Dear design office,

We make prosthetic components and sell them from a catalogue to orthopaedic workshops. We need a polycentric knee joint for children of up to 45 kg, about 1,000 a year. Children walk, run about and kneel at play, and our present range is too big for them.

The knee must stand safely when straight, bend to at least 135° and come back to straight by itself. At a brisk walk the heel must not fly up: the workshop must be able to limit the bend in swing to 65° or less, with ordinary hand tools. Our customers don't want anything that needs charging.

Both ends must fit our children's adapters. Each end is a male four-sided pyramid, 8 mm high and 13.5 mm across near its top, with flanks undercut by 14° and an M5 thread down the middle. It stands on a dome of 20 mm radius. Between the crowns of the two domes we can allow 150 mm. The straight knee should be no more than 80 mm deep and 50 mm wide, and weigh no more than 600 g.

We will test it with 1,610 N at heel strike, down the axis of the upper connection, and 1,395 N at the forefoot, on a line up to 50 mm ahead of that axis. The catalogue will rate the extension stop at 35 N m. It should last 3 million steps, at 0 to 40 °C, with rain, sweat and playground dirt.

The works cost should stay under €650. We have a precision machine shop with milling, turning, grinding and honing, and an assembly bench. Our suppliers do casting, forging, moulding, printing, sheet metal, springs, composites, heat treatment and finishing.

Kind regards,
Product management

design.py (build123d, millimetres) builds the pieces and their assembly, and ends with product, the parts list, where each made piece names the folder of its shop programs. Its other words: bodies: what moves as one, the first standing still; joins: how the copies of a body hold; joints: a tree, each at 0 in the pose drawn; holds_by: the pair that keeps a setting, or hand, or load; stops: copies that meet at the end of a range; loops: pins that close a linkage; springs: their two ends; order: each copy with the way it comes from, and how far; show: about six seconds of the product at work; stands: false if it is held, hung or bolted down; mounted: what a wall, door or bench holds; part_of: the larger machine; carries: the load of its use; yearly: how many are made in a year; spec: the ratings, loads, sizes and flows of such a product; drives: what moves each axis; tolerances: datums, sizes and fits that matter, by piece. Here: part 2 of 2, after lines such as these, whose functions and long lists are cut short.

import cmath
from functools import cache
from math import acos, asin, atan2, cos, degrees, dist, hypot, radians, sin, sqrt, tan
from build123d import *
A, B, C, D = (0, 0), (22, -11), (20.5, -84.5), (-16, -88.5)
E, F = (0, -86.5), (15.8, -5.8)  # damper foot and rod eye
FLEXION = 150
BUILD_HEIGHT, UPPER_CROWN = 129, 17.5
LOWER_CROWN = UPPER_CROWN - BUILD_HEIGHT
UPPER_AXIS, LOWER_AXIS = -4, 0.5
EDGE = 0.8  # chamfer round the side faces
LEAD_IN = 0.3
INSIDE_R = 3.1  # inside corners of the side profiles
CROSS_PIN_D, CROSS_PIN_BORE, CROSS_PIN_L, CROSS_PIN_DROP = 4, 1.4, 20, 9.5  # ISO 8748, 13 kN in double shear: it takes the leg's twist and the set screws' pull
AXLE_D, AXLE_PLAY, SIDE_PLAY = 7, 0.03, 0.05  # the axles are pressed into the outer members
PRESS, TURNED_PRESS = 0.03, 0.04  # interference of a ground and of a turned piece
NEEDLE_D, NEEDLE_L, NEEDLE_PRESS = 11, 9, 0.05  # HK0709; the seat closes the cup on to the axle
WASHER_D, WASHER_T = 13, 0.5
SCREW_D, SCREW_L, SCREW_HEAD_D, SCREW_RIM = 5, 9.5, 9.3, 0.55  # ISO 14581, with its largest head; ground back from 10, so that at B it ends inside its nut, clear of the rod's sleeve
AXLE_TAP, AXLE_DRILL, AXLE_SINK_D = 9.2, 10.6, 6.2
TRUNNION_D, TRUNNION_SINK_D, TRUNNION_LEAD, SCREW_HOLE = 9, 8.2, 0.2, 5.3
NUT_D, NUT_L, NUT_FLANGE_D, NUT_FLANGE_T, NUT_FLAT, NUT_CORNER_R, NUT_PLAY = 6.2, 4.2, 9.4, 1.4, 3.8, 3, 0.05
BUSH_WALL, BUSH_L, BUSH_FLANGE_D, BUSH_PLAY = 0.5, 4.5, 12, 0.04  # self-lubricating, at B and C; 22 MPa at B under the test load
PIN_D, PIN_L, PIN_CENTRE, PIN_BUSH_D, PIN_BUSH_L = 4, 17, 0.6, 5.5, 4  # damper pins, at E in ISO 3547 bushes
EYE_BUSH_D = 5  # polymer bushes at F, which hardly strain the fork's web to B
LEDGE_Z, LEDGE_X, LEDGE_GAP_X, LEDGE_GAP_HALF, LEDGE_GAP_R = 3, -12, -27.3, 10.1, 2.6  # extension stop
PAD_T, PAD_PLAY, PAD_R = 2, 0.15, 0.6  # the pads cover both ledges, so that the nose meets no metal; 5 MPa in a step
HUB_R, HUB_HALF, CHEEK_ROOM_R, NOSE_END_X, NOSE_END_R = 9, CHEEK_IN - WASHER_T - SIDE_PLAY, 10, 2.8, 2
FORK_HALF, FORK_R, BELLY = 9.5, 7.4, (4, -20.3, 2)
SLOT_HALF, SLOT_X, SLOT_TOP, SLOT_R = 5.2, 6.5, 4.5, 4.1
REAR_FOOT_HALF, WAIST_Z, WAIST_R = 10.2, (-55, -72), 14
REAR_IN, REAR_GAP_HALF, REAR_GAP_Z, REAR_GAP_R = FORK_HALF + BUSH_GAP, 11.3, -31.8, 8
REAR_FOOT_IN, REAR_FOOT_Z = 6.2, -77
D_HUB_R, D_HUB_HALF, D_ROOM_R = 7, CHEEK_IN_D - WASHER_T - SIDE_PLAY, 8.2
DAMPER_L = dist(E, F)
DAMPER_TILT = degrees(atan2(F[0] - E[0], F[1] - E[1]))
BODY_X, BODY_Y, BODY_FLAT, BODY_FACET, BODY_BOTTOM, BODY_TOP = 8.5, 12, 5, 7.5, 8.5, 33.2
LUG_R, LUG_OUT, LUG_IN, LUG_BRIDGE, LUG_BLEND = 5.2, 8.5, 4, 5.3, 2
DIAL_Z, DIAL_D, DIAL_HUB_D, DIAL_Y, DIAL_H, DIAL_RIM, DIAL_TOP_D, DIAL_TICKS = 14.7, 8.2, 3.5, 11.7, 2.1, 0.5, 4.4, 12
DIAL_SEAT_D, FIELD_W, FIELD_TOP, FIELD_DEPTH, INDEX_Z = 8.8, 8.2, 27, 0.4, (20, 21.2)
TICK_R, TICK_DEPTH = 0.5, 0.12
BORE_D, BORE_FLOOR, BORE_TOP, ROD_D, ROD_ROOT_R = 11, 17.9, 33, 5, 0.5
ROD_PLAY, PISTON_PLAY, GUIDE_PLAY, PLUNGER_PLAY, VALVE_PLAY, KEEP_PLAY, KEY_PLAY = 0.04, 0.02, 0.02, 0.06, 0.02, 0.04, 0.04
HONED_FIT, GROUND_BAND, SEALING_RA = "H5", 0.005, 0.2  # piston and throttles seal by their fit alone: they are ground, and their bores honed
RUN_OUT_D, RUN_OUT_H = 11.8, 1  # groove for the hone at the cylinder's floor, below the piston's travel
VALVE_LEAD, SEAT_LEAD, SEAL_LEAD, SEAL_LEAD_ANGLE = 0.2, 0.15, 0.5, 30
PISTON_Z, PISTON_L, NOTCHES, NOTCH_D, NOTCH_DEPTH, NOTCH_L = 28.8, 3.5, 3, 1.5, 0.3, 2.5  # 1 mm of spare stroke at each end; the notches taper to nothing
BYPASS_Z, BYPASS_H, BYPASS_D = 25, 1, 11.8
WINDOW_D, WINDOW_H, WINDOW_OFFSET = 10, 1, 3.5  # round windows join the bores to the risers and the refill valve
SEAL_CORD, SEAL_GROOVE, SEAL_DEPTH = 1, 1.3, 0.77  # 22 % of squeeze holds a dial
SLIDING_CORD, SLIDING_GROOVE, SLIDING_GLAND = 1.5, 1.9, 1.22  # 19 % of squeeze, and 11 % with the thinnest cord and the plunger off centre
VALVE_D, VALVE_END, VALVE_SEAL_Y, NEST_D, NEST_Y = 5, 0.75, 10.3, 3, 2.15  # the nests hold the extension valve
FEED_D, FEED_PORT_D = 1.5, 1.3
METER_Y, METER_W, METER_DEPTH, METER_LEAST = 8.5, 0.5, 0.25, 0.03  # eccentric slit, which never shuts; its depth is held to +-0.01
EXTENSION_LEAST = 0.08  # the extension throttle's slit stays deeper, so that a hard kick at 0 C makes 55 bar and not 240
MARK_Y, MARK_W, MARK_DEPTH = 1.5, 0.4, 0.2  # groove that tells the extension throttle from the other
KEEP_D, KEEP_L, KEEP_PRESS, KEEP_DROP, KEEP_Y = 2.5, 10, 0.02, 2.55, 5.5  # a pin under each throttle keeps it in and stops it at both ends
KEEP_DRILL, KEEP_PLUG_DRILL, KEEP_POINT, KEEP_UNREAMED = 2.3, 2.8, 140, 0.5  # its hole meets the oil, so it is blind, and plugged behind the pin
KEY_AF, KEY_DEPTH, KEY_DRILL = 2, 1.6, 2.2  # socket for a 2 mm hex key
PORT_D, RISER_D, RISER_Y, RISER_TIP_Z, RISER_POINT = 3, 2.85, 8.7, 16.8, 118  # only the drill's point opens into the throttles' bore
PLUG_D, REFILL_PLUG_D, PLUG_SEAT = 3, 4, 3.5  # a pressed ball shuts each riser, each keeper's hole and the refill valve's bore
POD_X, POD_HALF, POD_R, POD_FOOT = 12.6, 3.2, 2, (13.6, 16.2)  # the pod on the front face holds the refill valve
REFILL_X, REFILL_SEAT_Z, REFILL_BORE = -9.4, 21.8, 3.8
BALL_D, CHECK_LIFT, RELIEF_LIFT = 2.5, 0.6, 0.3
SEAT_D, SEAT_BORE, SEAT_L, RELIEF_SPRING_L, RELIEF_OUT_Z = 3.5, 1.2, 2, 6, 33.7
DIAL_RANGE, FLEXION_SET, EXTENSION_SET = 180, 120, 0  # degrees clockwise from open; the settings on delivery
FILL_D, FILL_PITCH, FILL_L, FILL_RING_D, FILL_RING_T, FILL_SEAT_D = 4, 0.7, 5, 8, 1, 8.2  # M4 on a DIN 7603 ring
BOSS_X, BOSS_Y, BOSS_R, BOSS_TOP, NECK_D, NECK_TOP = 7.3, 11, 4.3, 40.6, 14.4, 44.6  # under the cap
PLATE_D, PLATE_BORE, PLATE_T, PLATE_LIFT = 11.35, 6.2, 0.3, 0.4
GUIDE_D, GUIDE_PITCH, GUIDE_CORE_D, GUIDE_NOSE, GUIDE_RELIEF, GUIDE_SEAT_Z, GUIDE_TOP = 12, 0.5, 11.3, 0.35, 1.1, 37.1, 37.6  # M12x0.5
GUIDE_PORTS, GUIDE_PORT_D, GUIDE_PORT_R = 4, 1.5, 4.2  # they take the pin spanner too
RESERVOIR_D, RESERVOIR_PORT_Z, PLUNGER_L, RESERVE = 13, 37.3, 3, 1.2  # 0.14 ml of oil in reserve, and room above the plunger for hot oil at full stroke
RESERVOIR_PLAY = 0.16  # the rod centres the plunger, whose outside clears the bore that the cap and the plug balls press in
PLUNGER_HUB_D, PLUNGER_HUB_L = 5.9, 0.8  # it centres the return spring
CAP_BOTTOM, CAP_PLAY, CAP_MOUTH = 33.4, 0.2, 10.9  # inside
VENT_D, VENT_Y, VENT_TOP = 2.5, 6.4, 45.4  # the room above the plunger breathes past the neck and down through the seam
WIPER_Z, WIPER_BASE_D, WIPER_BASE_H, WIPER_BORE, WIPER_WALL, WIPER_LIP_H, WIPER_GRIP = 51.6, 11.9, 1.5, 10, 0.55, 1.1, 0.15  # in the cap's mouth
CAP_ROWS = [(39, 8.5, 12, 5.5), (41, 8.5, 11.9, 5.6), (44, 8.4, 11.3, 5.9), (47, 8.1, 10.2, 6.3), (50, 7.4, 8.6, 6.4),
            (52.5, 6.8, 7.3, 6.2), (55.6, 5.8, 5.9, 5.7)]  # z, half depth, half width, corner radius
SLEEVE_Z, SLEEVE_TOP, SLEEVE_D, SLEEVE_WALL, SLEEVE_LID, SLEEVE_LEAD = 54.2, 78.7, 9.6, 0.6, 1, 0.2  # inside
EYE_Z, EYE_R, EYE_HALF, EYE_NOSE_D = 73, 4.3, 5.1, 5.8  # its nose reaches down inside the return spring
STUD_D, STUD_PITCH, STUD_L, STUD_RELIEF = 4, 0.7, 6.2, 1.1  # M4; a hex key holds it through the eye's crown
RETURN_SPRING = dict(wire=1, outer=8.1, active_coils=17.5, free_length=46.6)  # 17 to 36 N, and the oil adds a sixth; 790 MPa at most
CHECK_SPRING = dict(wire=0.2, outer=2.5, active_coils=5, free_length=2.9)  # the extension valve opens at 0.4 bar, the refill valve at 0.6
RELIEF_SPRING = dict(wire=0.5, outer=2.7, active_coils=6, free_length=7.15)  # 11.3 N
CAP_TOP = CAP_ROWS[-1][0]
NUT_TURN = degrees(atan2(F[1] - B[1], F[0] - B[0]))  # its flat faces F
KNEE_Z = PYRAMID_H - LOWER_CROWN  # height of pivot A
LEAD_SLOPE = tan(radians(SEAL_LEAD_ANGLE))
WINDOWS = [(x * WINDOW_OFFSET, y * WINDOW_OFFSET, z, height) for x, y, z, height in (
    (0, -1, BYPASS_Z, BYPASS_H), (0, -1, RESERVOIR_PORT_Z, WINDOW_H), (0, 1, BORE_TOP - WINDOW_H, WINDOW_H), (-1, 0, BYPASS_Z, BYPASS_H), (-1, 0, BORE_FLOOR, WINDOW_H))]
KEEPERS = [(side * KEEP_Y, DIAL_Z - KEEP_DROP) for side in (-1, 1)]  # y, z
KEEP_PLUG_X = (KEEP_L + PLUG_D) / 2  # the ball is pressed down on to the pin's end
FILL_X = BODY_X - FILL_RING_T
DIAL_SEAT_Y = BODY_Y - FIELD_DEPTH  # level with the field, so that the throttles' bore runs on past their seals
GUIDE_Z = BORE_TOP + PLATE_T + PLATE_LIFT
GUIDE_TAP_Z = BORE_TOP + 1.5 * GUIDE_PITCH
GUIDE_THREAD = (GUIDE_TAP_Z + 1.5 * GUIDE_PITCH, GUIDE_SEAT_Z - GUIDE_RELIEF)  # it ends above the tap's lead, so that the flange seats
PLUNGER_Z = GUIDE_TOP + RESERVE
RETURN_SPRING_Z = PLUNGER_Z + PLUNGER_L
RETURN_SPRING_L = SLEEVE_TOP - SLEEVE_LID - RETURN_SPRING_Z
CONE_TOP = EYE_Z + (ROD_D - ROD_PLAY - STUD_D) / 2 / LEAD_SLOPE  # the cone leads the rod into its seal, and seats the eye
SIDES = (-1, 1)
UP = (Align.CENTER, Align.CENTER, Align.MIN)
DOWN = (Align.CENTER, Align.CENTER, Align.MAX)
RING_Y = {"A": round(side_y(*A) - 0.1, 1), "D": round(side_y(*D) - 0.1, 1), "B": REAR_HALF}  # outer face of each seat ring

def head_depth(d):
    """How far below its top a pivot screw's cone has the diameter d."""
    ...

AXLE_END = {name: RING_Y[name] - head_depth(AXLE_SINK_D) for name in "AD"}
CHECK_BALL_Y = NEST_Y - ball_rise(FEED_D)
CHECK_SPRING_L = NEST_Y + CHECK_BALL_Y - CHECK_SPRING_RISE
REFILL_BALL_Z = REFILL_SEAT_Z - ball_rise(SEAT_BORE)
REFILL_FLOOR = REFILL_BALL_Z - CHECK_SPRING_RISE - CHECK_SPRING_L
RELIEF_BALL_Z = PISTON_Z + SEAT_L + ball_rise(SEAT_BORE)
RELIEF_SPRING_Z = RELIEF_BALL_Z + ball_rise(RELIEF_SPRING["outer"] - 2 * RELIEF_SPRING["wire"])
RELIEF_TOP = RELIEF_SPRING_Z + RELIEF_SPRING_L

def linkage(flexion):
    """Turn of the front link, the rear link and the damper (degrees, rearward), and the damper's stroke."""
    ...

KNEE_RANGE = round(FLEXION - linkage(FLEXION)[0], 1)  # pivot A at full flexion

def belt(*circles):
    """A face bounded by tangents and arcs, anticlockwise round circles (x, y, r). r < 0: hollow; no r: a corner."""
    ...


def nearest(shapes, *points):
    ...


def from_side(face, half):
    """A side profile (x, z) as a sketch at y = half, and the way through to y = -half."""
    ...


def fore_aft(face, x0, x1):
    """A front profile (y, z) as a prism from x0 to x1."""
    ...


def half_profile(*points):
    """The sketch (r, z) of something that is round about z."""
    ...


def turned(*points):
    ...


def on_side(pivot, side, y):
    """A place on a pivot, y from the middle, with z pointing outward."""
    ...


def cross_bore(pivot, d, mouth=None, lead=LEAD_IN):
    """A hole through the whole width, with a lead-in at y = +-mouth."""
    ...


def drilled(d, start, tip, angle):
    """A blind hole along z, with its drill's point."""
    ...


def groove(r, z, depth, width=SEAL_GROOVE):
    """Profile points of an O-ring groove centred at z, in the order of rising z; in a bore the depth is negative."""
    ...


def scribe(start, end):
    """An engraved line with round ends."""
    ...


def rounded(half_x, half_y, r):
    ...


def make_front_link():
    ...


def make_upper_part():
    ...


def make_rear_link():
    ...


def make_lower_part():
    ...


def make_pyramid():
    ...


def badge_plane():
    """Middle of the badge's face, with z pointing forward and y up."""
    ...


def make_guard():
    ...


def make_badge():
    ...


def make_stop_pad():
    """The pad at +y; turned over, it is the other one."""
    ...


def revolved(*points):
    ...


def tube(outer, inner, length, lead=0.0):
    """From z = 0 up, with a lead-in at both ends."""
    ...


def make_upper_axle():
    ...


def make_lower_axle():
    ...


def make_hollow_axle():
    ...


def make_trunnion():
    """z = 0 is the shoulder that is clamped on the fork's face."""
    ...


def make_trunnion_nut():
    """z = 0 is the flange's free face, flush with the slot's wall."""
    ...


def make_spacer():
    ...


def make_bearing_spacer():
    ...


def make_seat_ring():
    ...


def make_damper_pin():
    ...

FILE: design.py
# ---------------------------------------------------------------- damper
def damper_outline():
    with BuildSketch() as outline:
        quarter = [(BODY_X, BODY_FACET), (BODY_FLAT, BODY_Y)]
        half = [*quarter, *[(-x, y) for x, y in quarter[::-1]]]
        Polygon(*half, *[(-x, -y) for x, y in half], align=None)
        fillet(outline.vertices(), 1.5)
        add(belt((0, -POD_HALF), (0, POD_HALF), (POD_R - POD_X, POD_HALF - POD_R, POD_R), (POD_R - POD_X, POD_R - POD_HALF, POD_R)))
    return outline.face()


def foot_profile():
    """The damper body seen from the side, where it narrows to its foot."""
    x, z, (out, top) = LUG_R + INSIDE_R, BODY_BOTTOM - INSIDE_R, POD_FOOT
    return belt((0, 0, LUG_R), (x, z, -INSIDE_R), (out, top), (out, BODY_TOP), (-out, BODY_TOP), (-out, top), (-x, z, -INSIDE_R))


def keeper_hole():
    """A blind hole, with z = 0 at the middle of its pin. The pin stops on the end of its reamed length, and passes clear through the plug's wider seat."""
    pin, plug, drill, mouth = (KEEP_D - KEEP_PRESS) / 2, (PLUG_D - PRESS) / 2, KEEP_DRILL / 2, KEEP_PLUG_DRILL / 2
    end, point = KEEP_L / 2, 1 / tan(radians(KEEP_POINT / 2))
    floor, seat = -end - KEEP_UNREAMED, end + KEEP_UNREAMED
    return turned((0, floor - drill * point), (drill, floor), (drill, -end), (pin, -end), (pin, end - (mouth - pin) * point), (mouth, end), (mouth, seat), (plug, seat),
                  (plug, BODY_X - SEAT_LEAD), (plug + SEAT_LEAD, BODY_X), (0, BODY_X))


@cache
def make_damper_body():
    with BuildPart() as body:
        extrude(Pos(Z=BODY_TOP) * damper_outline(), -BODY_TOP - LUG_R - 1)
        extrude(*from_side(foot_profile(), BODY_Y + 1), mode=Mode.INTERSECT)
        flank = fore_aft(belt((LUG_OUT, -10), (BODY_Y + 1, -10), (BODY_Y + 1, BODY_BOTTOM + 1 + EDGE), (BODY_Y - EDGE, BODY_BOTTOM),
                              (LUG_OUT + LUG_BLEND, BODY_BOTTOM - LUG_BLEND, LUG_BLEND)), -15, 15)
        add([flank, flank.mirror(Plane.XZ)], mode=Mode.SUBTRACT)
        with Locations((0, 0, LUG_BRIDGE)):
            Box(30, 2 * LUG_IN, 20, align=DOWN, mode=Mode.SUBTRACT)
        add(cross_bore((0, 0), PIN_BUSH_D, LUG_OUT), mode=Mode.SUBTRACT)

        extrude(Pos(Z=BODY_TOP) * rounded(BOSS_X, BOSS_Y, BOSS_R), BOSS_TOP - BODY_TOP)
        neck = (NECK_D + TURNED_PRESS) / 2
        revolve(half_profile((0, BOSS_TOP), (neck, BOSS_TOP), (neck, NECK_TOP), (0, NECK_TOP)), Axis.Z)

        # port, cylinder with its run-out and bypass groove, the valve plate's step, the guide's thread and seat, and the reservoir with a lead-in for its seal
        r, core, thread, store = BORE_D / 2, (GUIDE_D - GUIDE_PITCH) / 2, GUIDE_D / 2, RESERVOIR_D / 2
        revolve(half_profile((0, DIAL_Z), (PORT_D / 2, DIAL_Z), (PORT_D / 2, BORE_FLOOR), (RUN_OUT_D / 2, BORE_FLOOR), (RUN_OUT_D / 2, BORE_FLOOR + RUN_OUT_H),
                             (r, BORE_FLOOR + RUN_OUT_H), (r, BYPASS_Z), (BYPASS_D / 2, BYPASS_Z), (BYPASS_D / 2, BYPASS_Z + BYPASS_H),
                             (r, BYPASS_Z + BYPASS_H), (r, BORE_TOP), (core, BORE_TOP), (core, GUIDE_TAP_Z), (thread, GUIDE_TAP_Z), (thread, GUIDE_SEAT_Z), (store, GUIDE_SEAT_Z),
                             (store, NECK_TOP - SEAL_LEAD), (store + SEAL_LEAD * LEAD_SLOPE, NECK_TOP), (0, NECK_TOP)), Axis.Z, mode=Mode.SUBTRACT)
        for x, y, z, height in WINDOWS:
            with Locations((x, y, z)):
                Cylinder(WINDOW_D / 2, height, align=UP, mode=Mode.SUBTRACT)
        with Locations([(0, side * RISER_Y, 0) for side in SIDES]):
            add(drilled(RISER_D, BOSS_TOP, RISER_TIP_Z, RISER_POINT), mode=Mode.SUBTRACT)
            with Locations((0, 0, BOSS_TOP)):
                Cylinder((PLUG_D - PRESS) / 2, PLUG_SEAT, align=DOWN, mode=Mode.SUBTRACT)

        # the refill valve's bore: nest for spring and ball, the seat's fit, and the plug's
        nest, seat, bore, plug, below = NEST_D / 2, SEAT_D / 2, REFILL_BORE / 2, (REFILL_PLUG_D - PRESS) / 2, BODY_TOP - PLUG_SEAT
        add(Pos(REFILL_X) * turned((0, REFILL_FLOOR), (nest, REFILL_FLOOR), (nest, REFILL_SEAT_Z), (seat, REFILL_SEAT_Z), (seat, BYPASS_Z), (bore, BYPASS_Z), (bore, below),
                                   (plug, below), (plug, BODY_TOP), (0, BODY_TOP)), mode=Mode.SUBTRACT)

        # the throttles' bore, their keepers' holes, the filling hole, and on each side a dial seat and the sunk field with its index line
        add(cross_bore((0, DIAL_Z), VALVE_D, DIAL_SEAT_Y), mode=Mode.SUBTRACT)
        with Locations([Plane((0, y, z), z_dir=(1, 0, 0)) for y, z in KEEPERS]):
            add(keeper_hole(), mode=Mode.SUBTRACT)
        with Locations(Plane((FILL_X, 0, DIAL_Z), z_dir=(1, 0, 0))):
            Cylinder(FILL_D / 2, FILL_X, align=DOWN, mode=Mode.SUBTRACT)
            Cylinder(FILL_SEAT_D / 2, 2 * FILL_RING_T, align=UP, mode=Mode.SUBTRACT)
        for side in SIDES:
            with Locations(on_side((0, DIAL_Z), side, DIAL_SEAT_Y)):
                Cylinder(DIAL_SEAT_D / 2, BODY_Y - DIAL_SEAT_Y, align=UP, mode=Mode.SUBTRACT)
            with BuildSketch(Plane.XZ.offset(side * BODY_Y)):
                with Locations((0, (DIAL_Z + FIELD_TOP - FIELD_W / 2) / 2)):
                    SlotCenterToCenter(FIELD_TOP - FIELD_W / 2 - DIAL_Z, FIELD_W, rotation=90)
            extrude(amount=FIELD_DEPTH, both=True, mode=Mode.SUBTRACT)
            add(scribe(*[(0, side * (BODY_Y - FIELD_DEPTH - TICK_DEPTH + TICK_R), z) for z in INDEX_Z]), mode=Mode.SUBTRACT)
    return body.part


@cache
def make_rod_guide():
    """Its flange centres it in the reservoir's bore."""
    bore, core, thread, flange, (start, end) = ROD_D / 2, GUIDE_CORE_D / 2, GUIDE_D / 2, (RESERVOIR_D - GUIDE_PLAY) / 2, GUIDE_THREAD
    with BuildPart() as guide:
        revolve(half_profile((bore + LEAD_IN, GUIDE_Z), (core, GUIDE_Z), (core, start - GUIDE_NOSE), (thread, start), (thread, end), (core, end), (core, GUIDE_SEAT_Z),
                             (flange, GUIDE_SEAT_Z), (flange, GUIDE_TOP), (bore, GUIDE_TOP), (bore, GUIDE_Z + LEAD_IN)), Axis.Z)
        with Locations((0, 0, GUIDE_Z)), PolarLocations(GUIDE_PORT_R, GUIDE_PORTS):
            Cylinder(GUIDE_PORT_D / 2, GUIDE_TOP - GUIDE_Z, align=UP, mode=Mode.SUBTRACT)
    return guide.part


@cache
def make_valve_plate():
    return tube(PLATE_D, PLATE_BORE, PLATE_T)

@cache
def make_damper_cap():
    with BuildPart() as cap:
        extrude(Pos(Z=CAP_BOTTOM) * rounded(*CAP_ROWS[0][1:]), CAP_ROWS[0][0] - CAP_BOTTOM)
        loft([Pos(Z=z) * rounded(*row) for z, *row in CAP_ROWS])
        r, mouth, base, roof = NECK_D / 2, CAP_MOUTH / 2, WIPER_BASE_D / 2, BOSS_TOP + CAP_PLAY
        extrude(Pos(Z=CAP_BOTTOM) * rounded(BOSS_X + CAP_PLAY, BOSS_Y + CAP_PLAY, BOSS_R + CAP_PLAY), roof - CAP_BOTTOM, mode=Mode.SUBTRACT)
        revolve(half_profile((0, roof), (r + CAP_PLAY, roof), (r, roof + CAP_PLAY), (r, NECK_TOP), (mouth, NECK_TOP),
                             *groove(mouth, WIPER_Z + WIPER_BASE_H / 2, mouth - base, WIPER_BASE_H), (mouth, CAP_TOP), (0, CAP_TOP)), Axis.Z, mode=Mode.SUBTRACT)
        with Locations((0, VENT_Y, roof)):
            Cylinder(VENT_D / 2, VENT_TOP - roof, align=UP, mode=Mode.SUBTRACT)
    return cap.part


def wiper_profile():
    """Outside and inside (r, z), each from the base up. The lip is drawn as moulded, inside the sleeve's face."""
    stem, lip, shoulder, top = CAP_MOUTH / 2, SLEEVE_D / 2 - WIPER_GRIP, WIPER_Z + WIPER_BASE_H, CAP_TOP - 0.1
    knee = top - WIPER_LIP_H
    return ([(WIPER_BASE_D / 2, WIPER_Z), (WIPER_BASE_D / 2, shoulder), (stem, shoulder), (stem, knee), (lip + WIPER_WALL, top)],
            [(WIPER_BORE / 2, WIPER_Z), (stem - WIPER_WALL, knee), (lip, top)])


@cache
def make_wiper():
    outside, inside = wiper_profile()
    return revolved(*outside, *inside[::-1])


def key_socket(top):
    """The socket for a hex key in an end at z = top, with its pilot hole."""
    pilot = turned((0, top), (KEY_AF / 2, top), (KEY_AF / 2, top - KEY_DRILL), (0, top - KEY_DRILL - KEY_AF / 2 * tan(radians(20))))
    hexagon = Face(Wire.make_polygon([Vector((KEY_AF + KEY_PLAY) / sqrt(3), 0, top).rotate(Axis.Z, angle) for angle in range(0, 360, 60)]))
    return pilot.fuse(Solid.extrude(hexagon, (0, 0, -KEY_DEPTH)))


def notch_path():
    """Both ends (r, z) of the middle of the cutter that makes a notch in the piston."""
    touch = (BORE_D - PISTON_PLAY + NOTCH_D) / 2
    return [(touch - NOTCH_DEPTH * share, PISTON_Z + NOTCH_L * (1 - share)) for share in (1.2, -0.2)]


@cache
def make_piston_rod():
    r, piston, top = (ROD_D - ROD_PLAY) / 2, (BORE_D - PISTON_PLAY) / 2, PISTON_Z + PISTON_L
    stud, neck, end, seat = STUD_D / 2, STUD_D / 2 - 0.5, EYE_Z + STUD_L, PISTON_Z + SEAT_L
    (r0, z0), (r1, z1) = notch_path()
    with BuildPart() as rod:
        revolve(half_profile((0, RELIEF_TOP), (NEST_D / 2, RELIEF_TOP), (NEST_D / 2, seat), (SEAT_D / 2, seat), (SEAT_D / 2, PISTON_Z), (piston - VALVE_LEAD, PISTON_Z),
                             (piston, PISTON_Z + VALVE_LEAD), (piston, top), (r, top), (r, EYE_Z), (stud, CONE_TOP), (neck, CONE_TOP), (neck, CONE_TOP + STUD_RELIEF),
                             (stud, CONE_TOP + STUD_RELIEF), (stud, end - LEAD_IN), (stud - LEAD_IN, end), (0, end)), Axis.Z)
        fillet(nearest(rod.edges().filter_by(GeomType.CIRCLE), (r, 0, top)), ROD_ROOT_R)
        with PolarLocations(0, NOTCHES):
            add(Solid.extrude(Pos(r0, 0, z0) * Face(Wire.make_circle(NOTCH_D / 2)), (r1 - r0, 0, z1 - z0)), mode=Mode.SUBTRACT)
        with Locations(on_side((0, RELIEF_OUT_Z), 1, 0)):
            Cylinder(SEAT_BORE / 2, ROD_D, mode=Mode.SUBTRACT)
        add(key_socket(end), mode=Mode.SUBTRACT)
    return rod.part


@cache
def make_rod_eye():
    """Its origin is on pin F."""
    end, foot, cone = EYE_Z - DAMPER_L, SLEEVE_TOP - DAMPER_L, CONE_TOP - DAMPER_L
    with BuildPart() as eye:
        extrude(*from_side(belt((-EYE_R, foot), (EYE_R, foot), (0, 0, EYE_R)), EYE_HALF))
        with Locations((0, 0, end)):
            Cylinder(EYE_NOSE_D / 2, foot - end, align=UP)
        revolve(half_profile((0, end), ((ROD_D - ROD_PLAY) / 2, end), (STUD_D / 2, cone), (STUD_D / 2, EYE_R), (0, EYE_R)), Axis.Z, mode=Mode.SUBTRACT)
        add(cross_bore((0, 0), PIN_D - PRESS, EYE_HALF), mode=Mode.SUBTRACT)
    return eye.part


@cache
def make_sleeve():
    """It is parallel, for the wiper."""
    r, lid, hole = SLEEVE_D / 2, SLEEVE_TOP - SLEEVE_LID, (EYE_NOSE_D + 0.1) / 2
    bore = r - SLEEVE_WALL
    return revolved((bore + SEAT_LEAD, SLEEVE_Z), (r - SLEEVE_LEAD, SLEEVE_Z), (r, SLEEVE_Z + SLEEVE_LEAD), (r, SLEEVE_TOP), (hole, SLEEVE_TOP), (hole, lid), (bore, lid),
                    (bore, SLEEVE_Z + SEAT_LEAD))


@cache
def make_plunger():
    r, bore, middle = (RESERVOIR_D - RESERVOIR_PLAY) / 2, (ROD_D - ROD_PLAY + PLUNGER_PLAY) / 2, PLUNGER_L / 2
    depth, hub, top = SLIDING_GLAND - PLUNGER_PLAY / 2, PLUNGER_HUB_D / 2, PLUNGER_L + PLUNGER_HUB_L
    return revolved((bore, 0), (r, 0), *groove(r, middle, SLIDING_GLAND - RESERVOIR_PLAY / 2, SLIDING_GROOVE), (r, PLUNGER_L), (hub, PLUNGER_L), (hub, top), (bore, top),
                    *groove(bore, middle, -depth, SLIDING_GROOVE)[::-1])


def keeper_core():
    """What the keeper pin leaves of the throttle: half a circle, and two flats that stop it half a turn apart."""
    root = KEEP_DROP - KEEP_D / 2 - KEEP_PLAY
    return belt((0, 0, root), (root, VALVE_D), (-root, VALVE_D))


def meter_core(least):
    """Centre (x) and radius of the floor of the metering slit."""
    return (least - METER_DEPTH) / 2, (VALVE_D - VALVE_PLAY - METER_DEPTH - least) / 2


@cache
def make_throttle(least=METER_LEAST):
    """z runs outward from the damper's middle. Open, the feed hole on +x faces the riser; turned, the oil must pass ever more of the slit."""
    r, stem, top = (VALVE_D - VALVE_PLAY) / 2, (DIAL_HUB_D + PRESS) / 2, DIAL_Y + DIAL_H
    feed_end = METER_Y + FEED_D / 2
    with BuildPart() as throttle:
        revolve(half_profile((0, feed_end + FEED_D / 2 * tan(radians(20))), (FEED_D / 2, feed_end), (FEED_D / 2, NEST_Y), (NEST_D / 2, NEST_Y), (NEST_D / 2, VALVE_END),
                             (r - VALVE_LEAD, VALVE_END), (r, VALVE_END + VALVE_LEAD), *groove(r, VALVE_SEAL_Y, SEAL_DEPTH), (r, DIAL_Y), (stem, DIAL_Y),
                             (stem, top - VALVE_LEAD), (stem - VALVE_LEAD, top), (0, top)), Axis.Z)
        with BuildSketch(Plane.XY.offset(KEEP_Y)):
            Circle(r + 1)
            add(keeper_core(), mode=Mode.SUBTRACT)
        extrude(amount=(KEEP_D + KEEP_PLAY) / 2, both=True, mode=Mode.SUBTRACT)
        centre, floor = meter_core(least)
        with BuildSketch(Plane.XY.offset(METER_Y)):
            Circle(r + 1)
            with Locations((centre, 0)):
                Circle(floor, mode=Mode.SUBTRACT)
        extrude(amount=METER_W / 2, both=True, mode=Mode.SUBTRACT)
        with BuildSketch(Plane.YZ):
            with Locations((0, METER_Y)):
                Circle(FEED_PORT_D / 2)
        extrude(amount=r + 1, mode=Mode.SUBTRACT)
        add(key_socket(top), mode=Mode.SUBTRACT)
    return throttle.part


@cache
def make_extension_throttle():
    """The same throttle with a deeper slit, and a groove round its inner end as a mark."""
    r, start, end = (VALVE_D - VALVE_PLAY) / 2, MARK_Y - MARK_W / 2, MARK_Y + MARK_W / 2
    with BuildPart() as marked:
        add(make_throttle(EXTENSION_LEAST))
        revolve(half_profile((r - MARK_DEPTH, start), (r + 1, start), (r + 1, end), (r - MARK_DEPTH, end)), Axis.Z, mode=Mode.SUBTRACT)
    return marked.part


def dial_tick():
    """Both ends (r, z) of the middle of the ball that engraves a tick."""
    low, high = Vector(DIAL_D / 2, DIAL_RIM), Vector(DIAL_TOP_D / 2, DIAL_H)
    lift = Vector((high - low).Y, -(high - low).X).normalized() * (TICK_R - TICK_DEPTH)
    return [tuple(low + (high - low) * t + lift)[:2] for t in (0.2, 0.75)]


@cache
def make_dial():
    bore = DIAL_HUB_D / 2
    with BuildPart() as dial:
        revolve(half_profile((bore, 0), (DIAL_D / 2, 0), (DIAL_D / 2, DIAL_RIM), (DIAL_TOP_D / 2, DIAL_H), (bore, DIAL_H)), Axis.Z)
        with PolarLocations(0, DIAL_TICKS):
            add(scribe(*[(r, 0, z) for r, z in dial_tick()]), mode=Mode.SUBTRACT)
    return dial.part


@cache
def make_valve_seat():
    return tube(SEAT_D + TURNED_PRESS, SEAT_BORE, SEAT_L, SEAT_LEAD)


def coil(spring, length):
    return tube(spring["outer"], spring["outer"] - 2 * spring["wire"], length)


@cache
def make_return_spring():
    return coil(RETURN_SPRING, RETURN_SPRING_L)


@cache
def make_check_spring():
    return coil(CHECK_SPRING, CHECK_SPRING_L)


@cache
def make_relief_spring():
    return coil(RELIEF_SPRING, RELIEF_SPRING_L)


# ---------------------------------------------------------------- bought parts
@cache
def make_pivot_screw():
    """ISO 14581, hexalobular T25."""
    r, head = SCREW_D / 2, SCREW_HEAD_D / 2
    with BuildPart() as screw:
        revolve(half_profile((0, -SCREW_L), (r - 0.5, -SCREW_L), (r, 0.5 - SCREW_L), (r, r - head - SCREW_RIM), (head, -SCREW_RIM), (head, 0), (0, 0)), Axis.Z)
        with BuildSketch() as socket:
            Circle(2.3)
            with PolarLocations(2.55, 6, 30):
                Circle(0.92, mode=Mode.SUBTRACT)
            fillet(socket.vertices(), 0.25)
        extrude(amount=-1.9, mode=Mode.SUBTRACT)
    return screw.part


def make_fill_screw():
    """ISO 7380."""
    with BuildPart() as screw:
        with BuildSketch(Plane.XZ):
            with BuildLine():
                Polyline((1.5, 2.2), (0, 2.2), (0, -FILL_L), (FILL_D / 2 - 0.45, -FILL_L), (FILL_D / 2, 0.45 - FILL_L), (FILL_D / 2, 0), (3.8, 0), (3.8, 0.35))
                RadiusArc((3.8, 0.35), (1.5, 2.2), -4.4)
            make_face()
        revolve(axis=Axis.Z)
        with BuildSketch(Plane.XY.offset(2.2)):
            RegularPolygon(1.25, 6, major_radius=False)
        extrude(amount=-1.3, mode=Mode.SUBTRACT)
    return screw.part


def flanged_bush(journal):
    """z = 0 is the back of the flange; the bore is as it closes in its seat."""
    r, bore, flange, end = (journal + TURNED_PRESS) / 2 + BUSH_WALL, (journal + BUSH_PLAY) / 2, BUSH_FLANGE_D / 2, BUSH_L - BUSH_WALL
    return revolved((bore, -BUSH_WALL), (flange, -BUSH_WALL), (flange, 0), (r, 0), (r, end - 0.2), (r - 0.15, end), (bore, end))


def o_ring(bore, cord):
    with BuildPart() as ring:
        Torus((bore + cord) / 2, cord / 2)
    return ring.part


def dowel(d, length):
    with BuildPart() as pin:
        Cylinder(d / 2, length, align=UP)
        chamfer(pin.edges().filter_by(GeomType.CIRCLE), 0.2)
    return pin.part


def ball(d):
    with BuildPart() as piece:
        Sphere(d / 2)
    return piece.part


if __name__ == "__main__":
    knee = Pos(Z=KNEE_Z)
    damper = knee * Pos(E[0], 0, E[1]) * Rot(Y=DAMPER_TILT)
    pivots = {"A": A, "D": D, "B": B}
    both = lambda pivot, y: [knee * on_side(pivot, side, y) for side in SIDES]
    middle = lambda pivot: knee * on_side(pivot, 1, 0)
    screws = [place for name, pivot in pivots.items() for place in both(pivot, RING_Y[name])]
    valves = [damper * on_side((0, DIAL_Z), side, 0) * Rot(Z=-side * 90 - closed) for side, closed in zip(SIDES, (FLEXION_SET, EXTENSION_SET))]
    crowns = [knee * Pos(UPPER_AXIS, 0, UPPER_CROWN), knee * Pos(LOWER_AXIS, 0, LOWER_CROWN) * Rot(X=180)]
    filler = damper * Pos(FILL_X, 0, DIAL_Z) * Rot(Y=90)
    plugs = [Pos(0, side * RISER_Y, BOSS_TOP - PLUG_D / 2) for side in SIDES] + [Pos(KEEP_PLUG_X, y, z) for y, z in KEEPERS]
    needle_bearing, thrust_washer = tube(NEEDLE_D, AXLE_D + AXLE_PLAY, NEEDLE_L, LEAD_IN), tube(WASHER_D, AXLE_D + 0.1, WASHER_T)
    pin_bush, eye_bush = (tube(seat + TURNED_PRESS, PIN_D + BUSH_PLAY, PIN_BUSH_L, 0.2) for seat in (PIN_BUSH_D, EYE_BUSH_D))  # as supplied, for an H7 seat
    cross_pin = tube(CROSS_PIN_D + TURNED_PRESS, CROSS_PIN_BORE, CROSS_PIN_L, LEAD_IN)
    trunnion_bush, link_bush = flanged_bush(TRUNNION_D), flanged_bush(AXLE_D)
    small_seal, valve_ball, plug_ball, keeper = o_ring(3.5, SEAL_CORD), ball(BALL_D), ball(PLUG_D), dowel(KEEP_D, KEEP_L)

    assembly = Compound(children=[
        knee * make_lower_part(),  # Lower part-1
        knee * make_front_link(),  # Front link-1
        knee * make_rear_link(),  # Rear link-1
        knee * make_upper_part(),  # Upper part-1
        *[crown * make_pyramid() for crown in crowns],  # Pyramid
        *[crown * Pos(-CROSS_PIN_L / 2, 0, -CROSS_PIN_DROP) * Rot(Y=90) * cross_pin for crown in crowns],  # Cross pin
        knee * make_guard(),  # Guard-1
        knee * badge_plane().location * make_badge(),  # Badge-1
        *[knee * Pos(Z=LEDGE_Z + PAD_T / 2) * Rot(X=turn) * make_stop_pad() for turn in (180, 0)],  # Stop pad
        middle(A) * make_upper_axle(),  # Upper axle-1
        middle(D) * make_lower_axle(),  # Lower axle-1
        middle(C) * make_hollow_axle(),  # Hollow axle-1
        middle(C) * Pos(Z=0.05 - REAR_FOOT_IN) * make_spacer(),  # Spacer-1
        *[place * make_trunnion() for place in both(B, FORK_HALF)],  # Trunnion
        *[place * Rot(Z=-side * NUT_TURN) * make_trunnion_nut() for side, place in zip(SIDES, both(B, SLOT_HALF))],  # Trunnion nut
        *[place * trunnion_bush for place in both(B, REAR_IN)],  # Trunnion bush
        *[place * Rot(X=180) * link_bush for place in both(C, REAR_FOOT_HALF)],  # Link bush
        *[place * make_seat_ring() for place in screws],  # Seat ring
        *[place * make_pivot_screw() for place in screws],  # Pivot screw
        *[place * needle_bearing for place in both(A, HUB_HALF - NEEDLE_L) + both(D, D_HUB_HALF - NEEDLE_L)],  # Needle bearing
        middle(D) * Pos(Z=NEEDLE_L - D_HUB_HALF) * make_bearing_spacer(),  # Bearing spacer-1
        *[place * thrust_washer for place in both(A, HUB_HALF + SIDE_PLAY / 2) + both(D, D_HUB_HALF + SIDE_PLAY / 2)],  # Thrust washer
        *[place * pin_bush for place in both(E, LUG_OUT - PIN_BUSH_L)],  # Pin bush
        *[place * eye_bush for place in both(F, FORK_HALF - PIN_BUSH_L)],  # Eye bush
        *[middle(pivot) * make_damper_pin() for pivot in (E, F)],  # Damper pin
        damper * make_damper_body(),  # Damper body-1
        damper * make_rod_guide(),  # Rod guide-1
        damper * Pos(Z=BORE_TOP) * make_valve_plate(),  # Valve plate-1
        *[damper * place * plug_ball for place in plugs],  # Plug ball
        damper * Pos(REFILL_X, 0, BODY_TOP - REFILL_PLUG_D / 2) * ball(REFILL_PLUG_D),  # Refill plug-1
        filler * tube(FILL_RING_D, FILL_D + 0.2, FILL_RING_T),  # Sealing ring-1
        filler * Pos(Z=FILL_RING_T) * make_fill_screw(),  # Fill screw-1
        damper * make_damper_cap(),  # Damper cap-1
        damper * make_wiper(),  # Wiper-1
        damper * make_piston_rod(),  # Piston rod-1
        damper * Pos(Z=DAMPER_L) * make_rod_eye(),  # Rod eye-1
        damper * make_sleeve(),  # Sleeve-1
        damper * Pos(Z=RETURN_SPRING_Z) * make_return_spring(),  # Return spring-1
        damper * Pos(Z=PLUNGER_Z) * make_plunger(),  # Plunger-1
        damper * Pos(Z=PLUNGER_Z + PLUNGER_L / 2) * o_ring(10.5, SLIDING_CORD),  # Plunger seal-1
        damper * Pos(Z=PLUNGER_Z + PLUNGER_L / 2) * o_ring(ROD_D, SLIDING_CORD),  # Rod seal-1
        *[place * Pos(Z=VALVE_SEAL_Y) * small_seal for place in valves],  # Small seal
        valves[0] * make_throttle(),  # Throttle-1
        valves[1] * make_extension_throttle(),  # Extension throttle-1
        *[place * Pos(Z=DIAL_Y) * make_dial() for place in valves],  # Dial
        *[damper * Pos(-KEEP_L / 2, y, z) * Rot(Y=90) * keeper for y, z in KEEPERS],  # Keeper pin
        damper * Pos(Z=PISTON_Z) * make_valve_seat(),  # Valve seat-1
        damper * Pos(REFILL_X, 0, REFILL_SEAT_Z) * make_valve_seat(),  # Valve seat-2
        damper * Pos(0, CHECK_BALL_Y, DIAL_Z) * valve_ball,  # Check ball-1
        damper * Pos(Z=RELIEF_BALL_Z) * valve_ball,  # Check ball-2
        damper * Pos(REFILL_X, 0, REFILL_BALL_Z) * valve_ball,  # Check ball-3
        damper * on_side((0, DIAL_Z), 1, -NEST_Y) * make_check_spring(),  # Check spring-1
        damper * Pos(REFILL_X, 0, REFILL_FLOOR) * make_check_spring(),  # Check spring-2
        damper * Pos(Z=RELIEF_SPRING_Z) * make_relief_spring(),  # Relief spring-1
    ])


def at(pivot):
    return [pivot[0], 0, pivot[1] + KNEE_Z]


def in_damper(z, y=0, x=0, flexion=0):
    tilt = radians(DAMPER_TILT + linkage(flexion)[2])
    return [E[0] + z * sin(tilt) + x * cos(tilt), y, E[1] + KNEE_Z + z * cos(tilt) - x * sin(tilt)]


def span(turns):
    return [round(min(turns) - 0.05, 1), round(max(turns) + 0.05, 1)]


def copies(name, *numbers):
    return [f"{name}-{n}" for n in numbers or (1,)]


def put(names, way=None, travel=None):
    return {"put": names.split(", ")} | ({"from": way, "travel": travel} if way else {})


def from_both_sides(name, first, travel):
    return [put(f"{name}-{first + k}", [0, side, 0], travel) for k, side in enumerate(SIDES)]


def made(name, material, finish, **more):
    return {name: {"folder": name.lower().replace(" ", "_"), "material": material, "finish": finish, **more}}


def thread(male, d, pitch, start, end):
    return {"male": male, "d": d, "pitch": pitch, "from": start, "to": end}


def honed(point, d):
    return {"at": point, "d": d, "size": HONED_FIT, "ra": SEALING_RA}


def ground(d, z):
    return {"at": [0, d / 2, z], "size": [-GROUND_BAND, 0], "ra": SEALING_RA}


def axle_threads(name):
    end = AXLE_END[name]
    return [thread(False, SCREW_D, 0.8, [0, 0, side * end], [0, 0, side * (end - AXLE_TAP)]) for side in SIDES]


ROD_WAY = [sin(radians(DAMPER_TILT)), 0, cos(radians(DAMPER_TILT))]
TAIL_WAY = [-v for v in ROD_WAY]
DAMPER_BACK = [ROD_WAY[2], 0, -ROD_WAY[0]]
ACROSS = [0, 1, 0]
SWING = 40  # at this flexion the piston has passed the bypass groove
MID_SWING = {"knee": SWING - linkage(SWING)[0], "flexion dial": DIAL_RANGE - FLEXION_SET}
LOWER_CHAMBER, UPPER_CHAMBER = in_damper(BORE_FLOOR + 2), in_damper(BORE_TOP - WINDOW_H / 2, RISER_Y - 1)
FRONT_TURN, REAR_TURN, DAMPER_TURN, STROKE = zip(*[linkage(angle) for angle in range(FLEXION + 1)])
DIALS = list(zip((1, 2), ("flexion", "extension"), SIDES, (FLEXION_SET, EXTENSION_SET)))
THROTTLES = ["Throttle-1", "Extension throttle-1"]
ALLOY, SATIN, STEEL, BLUE = "aluminium 7075-T6", "#cfd3d2 anodised aluminium", "stainless steel", "#14235f"

product = {
    "name": "Child's polycentric prosthetic knee with hydraulic swing control",
    "yearly": 1000,
    # The damper's oil and the bearings' grease are not listed as pieces
    "pieces": {
        **made("Lower part", ALLOY, SATIN),
        **made("Front link", ALLOY, SATIN),
        **made("Rear link", ALLOY, SATIN),
        **made("Upper part", ALLOY, SATIN),
        **made("Pyramid", "stainless steel 420", STEEL),
        **made("Guard", "PA6", BLUE + " plastic"),
        **made("Badge", "PC", "white plastic"),
        **made("Stop pad", "TPU", "black rubber"),  # 95 Shore A
        **made("Upper axle", "case-hardening steel 16MnCr5", "steel", threads=axle_threads("A")),
        **made("Lower axle", "case-hardening steel 16MnCr5", "steel", threads=axle_threads("D")),
        **made("Hollow axle", "stainless steel 420", STEEL),
        **made("Spacer", "stainless steel 303", STEEL),
        **made("Bearing spacer", "stainless steel 303", STEEL),
        **made("Trunnion", "stainless steel 420", STEEL),
        **made("Trunnion nut", "stainless steel 420", STEEL, threads=[thread(False, SCREW_D, 0.8, [0, 0, NUT_L], [0, 0, 0])]),
        **made("Seat ring", "acetal (POM)", "#ddd9a0 plastic"),
        **made("Damper pin", "stainless steel 420", STEEL),
        **made("Damper body", "stainless steel 303", STEEL, threads=[thread(False, GUIDE_D, GUIDE_PITCH, [0, 0, GUIDE_SEAT_Z], [0, 0, GUIDE_TAP_Z]),
                                                                     thread(False, FILL_D, FILL_PITCH, [FILL_X, 0, DIAL_Z], [VALVE_D / 2, 0, DIAL_Z])]),
        **made("Rod guide", "phosphor bronze", "bronze", threads=[thread(True, GUIDE_D, GUIDE_PITCH, *[[0, 0, z] for z in GUIDE_THREAD[::-1]])]),
        **made("Valve plate", "stainless spring steel 301", STEEL),
        **made("Damper cap", "stainless steel 303", STEEL),
        **made("Piston rod", "stainless steel 420", STEEL, threads=[thread(True, STUD_D, STUD_PITCH, [0, 0, CONE_TOP + STUD_RELIEF], [0, 0, EYE_Z + STUD_L])]),
        **made("Rod eye", "stainless steel 420", STEEL, threads=[thread(False, STUD_D, STUD_PITCH, [0, 0, CONE_TOP - DAMPER_L], [0, 0, EYE_R])]),
        **made("Sleeve", "acetal (POM)", BLUE + " plastic"),
        **made("Return spring", "spring steel", "zinc steel"),
        **made("Plunger", "brass C360", "brass"),
        **made("Throttle", "stainless steel 420", STEEL),
        **made("Extension throttle", "stainless steel 420", STEEL),
        **made("Dial", "aluminium 6061-T6", "#1a2a80 anodised aluminium"),
        **made("Valve seat", "brass C360", "brass"),
        **made("Check spring", "spring steel", "steel"),
        **made("Relief spring", "spring steel", "steel"),
        **made("Wiper", "TPU", BLUE + " plastic"),  # 90 Shore A
        "Pivot screw": {"bought": f"ISO 14581 M5x10 countersunk screw, hexalobular T25, A4, tip ground back to {SCREW_L} +-0.05 and chamfered", "material": "stainless steel 316", "finish": STEEL, "grams": 1.7,
                        "threads": [thread(True, SCREW_D, 0.8, [0, 0, -head_depth(SCREW_D)], [0, 0, -SCREW_L])]},
        "Cross pin": {"bought": "ISO 8748 coiled spring pin 4x20, heavy duty, stainless", "material": "stainless steel 420", "finish": STEEL, "grams": 1.6},
        "Trunnion bush": {"bought": "self-lubricating polymer flanged bush 9x10x4.5", "material": "PA6-GF30", "finish": "#6b4a35 plastic", "grams": 0.1},
        "Link bush": {"bought": "self-lubricating polymer flanged bush 7x8x4.5", "material": "PA6-GF30", "finish": "#6b4a35 plastic", "grams": 0.1},
        "Needle bearing": {"bought": "drawn cup needle roller bearing HK0709, 7x11x9", "material": "bearing steel 100Cr6", "finish": "steel", "grams": 2.6},
        "Thrust washer": {"bought": "polymer thrust washer 7x13x0.5", "material": "acetal (POM)", "finish": "dark grey plastic", "grams": 0.1},
        "Pin bush": {"bought": "ISO 3547 PTFE-lined bronze plain bush 4x5.5x4", "material": "phosphor bronze", "finish": "blackened steel", "grams": 0.4},
        "Eye bush": {"bought": "self-lubricating polymer sleeve bush 4x5x4", "material": "PA6-GF30", "finish": "dark grey plastic", "grams": 0.05},
        "Fill screw": {"bought": f"ISO7380 M{FILL_D}x{FILL_L}", "material": "stainless steel 304", "finish": STEEL},
        "Sealing ring": {"bought": "DIN 7603 A copper sealing ring 4x8x1", "material": "copper", "finish": "copper", "grams": 0.3},
        "Plug ball": {"bought": f"BALL {PLUG_D}", "material": "stainless steel 420", "finish": STEEL},
        "Refill plug": {"bought": f"BALL {REFILL_PLUG_D}", "material": "stainless steel 420", "finish": STEEL},
        "Keeper pin": {"bought": f"ISO 8734 hardened dowel pin {KEEP_D}x{KEEP_L}, stainless C1", "material": "stainless steel 420", "finish": STEEL, "grams": 0.38},
        "Check ball": {"bought": f"BALL {BALL_D}"},
        "Plunger seal": {"bought": "ORING 10.5x1.5", "material": "rubber NBR"},
        "Rod seal": {"bought": "ORING 5x1.5", "material": "rubber NBR"},
        "Small seal": {"bought": "ORING 3.5x1", "material": "rubber NBR"},
    },
    "tolerances": {
        "Damper body": {"features": [honed([0, 0, PISTON_Z], BORE_D), honed([0, VALVE_SEAL_Y, DIAL_Z], VALVE_D)]},
        "Piston rod": {"features": [ground(BORE_D - PISTON_PLAY, PISTON_Z + NOTCH_L)]},
        "Throttle": {"features": [ground(VALVE_D - VALVE_PLAY, NEST_Y)]},  # all its lands are ground in one plunge
        "Extension throttle": {"features": [ground(VALVE_D - VALVE_PLAY, NEST_Y)]},
    },

    "bodies": {
        "shin": ["Lower part-1"],
        "front link": ["Front link-1", "Guard-1", "Badge-1", "Upper axle-1", "Lower axle-1", *copies("Stop pad", 1, 2), *copies("Seat ring", 1, 2, 3, 4), *copies("Pivot screw", 1, 2, 3, 4)],
        "thigh": ["Upper part-1", "Pyramid-1", "Cross pin-1", *copies("Eye bush", 1, 2), *copies("Pivot screw", 5, 6),
                  *[c for name in ("Needle bearing", "Thrust washer", "Trunnion", "Trunnion nut") for c in copies(name, 1, 2)]],
        "rear link": ["Rear link-1", *copies("Trunnion bush", 1, 2), *copies("Link bush", 1, 2), *copies("Seat ring", 5, 6)],
        "damper": ["Damper body-1", "Rod guide-1", "Damper cap-1", "Wiper-1", "Fill screw-1", "Sealing ring-1", "Valve seat-2", "Check spring-2", "Refill plug-1",
                   *[c for name in ("Pin bush", "Keeper pin") for c in copies(name, 1, 2)], *copies("Plug ball", 1, 2, 3, 4)],
        "make-up plate": ["Valve plate-1"],
        "extension ball": ["Check ball-1"],
        "relief ball": ["Check ball-2"],
        "refill ball": ["Check ball-3"],
        "rod": ["Piston rod-1", "Rod eye-1", "Sleeve-1", "Valve seat-1", "Relief spring-1", "Damper pin-2"],
        "plunger": ["Plunger-1", "Return spring-1", "Plunger seal-1", "Rod seal-1"],
        "flexion throttle": ["Throttle-1", "Dial-1", "Small seal-1", "Check spring-1"],
        "extension throttle": ["Extension throttle-1", "Dial-2", "Small seal-2"],
    },
    "joins": [
        ["Guard-1", "Front link-1", "glue"], ["Badge-1", "Guard-1", "glue"], *[[pad, "Front link-1", "glue"] for pad in copies("Stop pad", 1, 2)],
        *[[nut, "Upper part-1", "glue"] for nut in copies("Trunnion nut", 1, 2)], ["Damper pin-1", "Lower part-1", "glue"],
        # threads locked with anaerobic compound
        ["Rod eye-1", "Piston rod-1", "glue"], ["Rod guide-1", "Damper body-1", "glue"],
        *[[f"Pivot screw-{n}", host, "glue"] for n, host in enumerate(["Upper axle-1"] * 2 + ["Lower axle-1"] * 2 + copies("Trunnion nut", 1, 2), 1)],
        *[[f"{name}-{n}", f"{host}-1", "press"] for name, numbers, host in (
            ("Pyramid", (1,), "Upper part"), ("Cross pin", (1,), "Upper part"), ("Pyramid", (2,), "Lower part"), ("Cross pin", (2,), "Lower part"),
            ("Upper axle", (1,), "Front link"), ("Lower axle", (1,), "Front link"), ("Hollow axle", (1,), "Lower part"),
            ("Needle bearing", (1, 2), "Upper part"), ("Needle bearing", (3, 4), "Lower part"), ("Trunnion", (1, 2), "Upper part"),
            ("Trunnion bush", (1, 2), "Rear link"), ("Link bush", (1, 2), "Rear link"), ("Seat ring", (1, 2, 3, 4), "Front link"), ("Seat ring", (5, 6), "Rear link"),
            ("Eye bush", (1, 2), "Upper part"), ("Pin bush", (1, 2), "Damper body"), ("Damper pin", (2,), "Rod eye"),
            ("Keeper pin", (1, 2), "Damper body"), ("Plug ball", (1, 2, 3, 4), "Damper body"), ("Damper cap", (1,), "Damper body"), ("Valve seat", (1,), "Piston rod"),
            ("Valve seat", (2,), "Damper body"), ("Refill plug", (1,), "Damper body")) for n in numbers],
        *[[f"Dial-{n}", throttle, "press"] for n, throttle in enumerate(THROTTLES, 1)],
    ],
    # The knee is passive: the wearer's thigh works pivot A, and the other pivots follow. It has no drives and no electrics.
    # Pivots A and D together make the 150 degrees of flexion.
    "joints": [
        {"name": "pivot D", "type": "hinge", "on": "shin", "moves": "front link", "at": at(D), "axis": ACROSS, "range": span(FRONT_TURN)},
        {"name": "knee", "type": "hinge", "on": "front link", "moves": "thigh", "at": at(A), "axis": ACROSS, "range": [0, KNEE_RANGE], "holds_by": "load"},  # pivot A; it swings, and has no lock
        {"name": "pivot C", "type": "hinge", "on": "shin", "moves": "rear link", "at": at(C), "axis": ACROSS, "range": span(REAR_TURN)},
        {"name": "damper foot", "type": "hinge", "on": "shin", "moves": "damper", "at": at(E), "axis": ACROSS, "range": span(DAMPER_TURN)},
        {"name": "stroke", "type": "slide", "on": "damper", "moves": "rod", "at": in_damper(PISTON_Z), "axis": ROD_WAY, "range": [round(min(STROKE) - 0.05, 1), 0]},
        {"name": "oil expansion", "type": "slide", "on": "damper", "moves": "plunger", "at": in_damper(PLUNGER_Z), "axis": ROD_WAY,
         "range": [-RESERVE, round(NECK_TOP - RETURN_SPRING_Z, 1)], "holds_by": "load"},  # the rod's full stroke lifts it 1.7 mm, and 40 K move it 0.5 mm
        {"name": "make-up valve", "type": "slide", "on": "damper", "moves": "make-up plate", "at": in_damper(BORE_TOP), "axis": ROD_WAY, "range": [0, PLATE_LIFT], "holds_by": "load"},
        {"name": "extension valve", "type": "slide", "on": "damper", "moves": "extension ball", "at": in_damper(DIAL_Z, CHECK_BALL_Y), "axis": [0, -1, 0],
         "range": [0, CHECK_LIFT], "holds_by": "load"},
        {"name": "relief valve", "type": "slide", "on": "rod", "moves": "relief ball", "at": in_damper(RELIEF_BALL_Z), "axis": ROD_WAY, "range": [0, RELIEF_LIFT], "holds_by": "load"},
        {"name": "refill valve", "type": "slide", "on": "damper", "moves": "refill ball", "at": in_damper(REFILL_BALL_Z, x=REFILL_X), "axis": TAIL_WAY,
         "range": [0, CHECK_LIFT], "holds_by": "load"},
        *[{"name": f"{name} dial", "type": "hinge", "on": "damper", "moves": f"{name} throttle", "at": in_damper(DIAL_Z, side * VALVE_SEAL_Y), "axis": [0, -side, 0],
           "range": [-closed, DIAL_RANGE - closed], "holds_by": [f"Small seal-{n}", "Damper body-1"]} for n, name, side, closed in DIALS],
    ],
    "drives": [],
    "loops": [{"between": ["thigh", "rear link"], "at": at(B), "axis": ACROSS}, {"between": ["thigh", "rod"], "at": at(F), "axis": ACROSS}],
    "stops": [{"joint": "knee", "at": 0, "between": ["Upper part-1", "Stop pad-1"]}, {"joint": "knee", "at": KNEE_RANGE, "between": ["Upper part-1", "Front link-1"]},
              *[{"joint": f"{name} dial", "at": end - closed, "between": [THROTTLES[n - 1], f"Keeper pin-{n}"]} for n, name, _, closed in DIALS for end in (0, DIAL_RANGE)]],
    "springs": [{"copy": "Return spring-1", "from": ["plunger", in_damper(RETURN_SPRING_Z)], "to": ["rod", in_damper(RETURN_SPRING_Z + RETURN_SPRING_L)]},
                {"copy": "Check spring-1", "from": ["flexion throttle", in_damper(DIAL_Z, -NEST_Y)], "to": ["extension ball", in_damper(DIAL_Z, CHECK_SPRING_L - NEST_Y)]},
                {"copy": "Check spring-2", "from": ["damper", in_damper(REFILL_FLOOR, x=REFILL_X)], "to": ["refill ball", in_damper(REFILL_FLOOR + CHECK_SPRING_L, x=REFILL_X)]},
                {"copy": "Relief spring-1", "from": ["relief ball", in_damper(RELIEF_SPRING_Z)], "to": ["rod", in_damper(RELIEF_TOP)]}],
    "order": [
        *[{"group": f"throttle {n}", "steps": [put(THROTTLES[n - 1]), put(f"Small seal-{n}", [0, side, 0], 8), put(f"Dial-{n}", [0, side, 0], 8)]} for n, side in zip((1, 2), SIDES)],
        {"group": "piston", "steps": [put("Piston rod-1"), put("Relief spring-1", TAIL_WAY, 12), put("Check ball-2", TAIL_WAY, 8), put("Valve seat-1", TAIL_WAY, 6)]},
        {"group": "plunger", "steps": [put("Plunger-1"), put("Plunger seal-1", TAIL_WAY, 6), put("Rod seal-1", ROD_WAY, 6)]},
        {"group": "cap", "steps": [put("Damper cap-1"), put("Wiper-1", ROD_WAY, 6)]},
        {"group": "damper", "steps": [
            put("Damper body-1"), *from_both_sides("Pin bush", 1, 10), put("Plug ball-1, Plug ball-2", ROD_WAY, 8),
            put("Check spring-2", ROD_WAY, 28), put("Check ball-3", ROD_WAY, 26), put("Valve seat-2", ROD_WAY, 24), put("Refill plug-1", ROD_WAY, 16),
            put("@throttle 1", [0, -1, 0], 16), put("Check spring-1", ACROSS, 18), put("Check ball-1", ACROSS, 16), put("@throttle 2", ACROSS, 16),
            put("Keeper pin-1, Keeper pin-2", DAMPER_BACK, 16), put("Plug ball-3, Plug ball-4", DAMPER_BACK, 8),
            put("@piston", ROD_WAY, 20), put("Valve plate-1", ROD_WAY, 50), put("Rod guide-1", ROD_WAY, 50),
            put("@plunger", ROD_WAY, 45), put("Sealing ring-1", DAMPER_BACK, 6), put("Fill screw-1", DAMPER_BACK, 10),  # filled and shut while the plunger is unloaded
            put("@cap", ROD_WAY, 50), put("Return spring-1", ROD_WAY, 40), put("Sleeve-1", ROD_WAY, 30), put("Rod eye-1", ROD_WAY, 10)]},
        {"group": "thigh", "steps": [put("Upper part-1"), put("Pyramid-1", [0, 0, 1], 16), put("Cross pin-1", [1, 0, 0], 35),
                                     *[{"put": [f"Trunnion nut-{n}"], "path": [[0, -side * 4.5, 0], [14, 0, 0]]} for n, side in zip((1, 2), SIDES)],
                                     *from_both_sides("Needle bearing", 1, 14), *from_both_sides("Eye bush", 1, 14), *from_both_sides("Thrust washer", 1, 8)]},
        {"group": "rear link", "steps": [put("Rear link-1"), *from_both_sides("Link bush", 1, 8), *from_both_sides("Seat ring", 5, 8),
                                         *[{"put": [f"Trunnion bush-{n}"], "path": [[0, -side * 5, 0], [0, 0, 18]]} for n, side in zip((1, 2), SIDES)]]},
        {"group": "front link", "steps": [put("Front link-1"), put("Guard-1", [-1, 0, 0], 20), put("Badge-1", [-1, 0, 0], 8), put("Stop pad-1, Stop pad-2", [0, 0, 1], 14),
                                          *from_both_sides("Seat ring", 1, 8), *from_both_sides("Seat ring", 3, 8)]},
        put("Lower part-1"), put("Pyramid-2", [0, 0, -1], 16), put("Cross pin-2", [1, 0, 0], 35), put("Bearing spacer-1", ACROSS, 22), *from_both_sides("Needle bearing", 3, 16),
        *from_both_sides("Thrust washer", 3, 10), put("@front link", [-0.3, 0, 1], 25), put("Lower axle-1", [0, -1, 0], 40), *from_both_sides("Pivot screw", 3, 14),
        put("@thigh", [0, 0, 1], 40), put("Upper axle-1", [0, -1, 0], 45), *from_both_sides("Pivot screw", 1, 14),
        {"put": ["@damper"], "path": [[0, 0, 5], [50, 0, 0]]}, put("Damper pin-1, Damper pin-2", [0, -1, 0], 30),  # from behind; it is changed with only B opened
        put("@rear link", [1, 0, 0], 30), put("Spacer-1", [1, 0, 0], 20), put("Hollow axle-1", [0, -1, 0], 40),
        *from_both_sides("Trunnion", 1, 12), *from_both_sides("Pivot screw", 5, 14),
    ],
    "show": [{"move": {"knee": 74}, "seconds": 0.8}, {"move": {"knee": 0}, "seconds": 0.8}, {"move": {"knee": KNEE_RANGE}, "seconds": 1.8},
             {"move": {"knee": 0}, "seconds": 1.6}, {"move": {"flexion dial": 30, "extension dial": 30}, "seconds": 1}],
    "carries": [{"on": ["Pyramid-1"], "newtons": 1610}],  # heel-strike test load; the wearer weighs 45 kg at most
    "stands": False,
    "mounted": ["Pyramid-2"],
    "part_of": "child's leg prosthesis",
    "spec": {
        "size": [72, 43, 145], "mates": [["Pyramid-1", "M5"]],
        "grams": 510,
        "loads": [{"in": "Damper body-1", "bar": 100}, {"joint": "knee", "newton_metres": 35}],
        # into the upper chamber past the valve plate; out of it by the extension throttle and valve; through the piston by the relief valve; and in by the refill valve
        "flows": [{"of": "oil", "bar": 100, "in": LOWER_CHAMBER, "out": UPPER_CHAMBER, "open": {"make-up valve": 0}, "shut": {"make-up valve": PLATE_LIFT}},
                  {"of": "oil", "bar": 100, "in": UPPER_CHAMBER, "out": LOWER_CHAMBER,
                   "open": {"make-up valve": PLATE_LIFT, "extension valve": CHECK_LIFT}, "shut": {"make-up valve": PLATE_LIFT, "extension valve": 0}},
                  {"of": "oil", "bar": 100, "in": LOWER_CHAMBER, "out": UPPER_CHAMBER,
                   "open": {"make-up valve": PLATE_LIFT, "relief valve": RELIEF_LIFT}, "shut": {"make-up valve": PLATE_LIFT, "relief valve": 0}},
                  {"of": "oil", "bar": 3, "in": in_damper(BYPASS_Z + BYPASS_H / 2, x=REFILL_X, flexion=SWING), "out": in_damper(BORE_FLOOR + 2, flexion=SWING),
                   "open": MID_SWING | {"refill valve": CHECK_LIFT}, "shut": MID_SWING | {"refill valve": 0}}],
    },
}
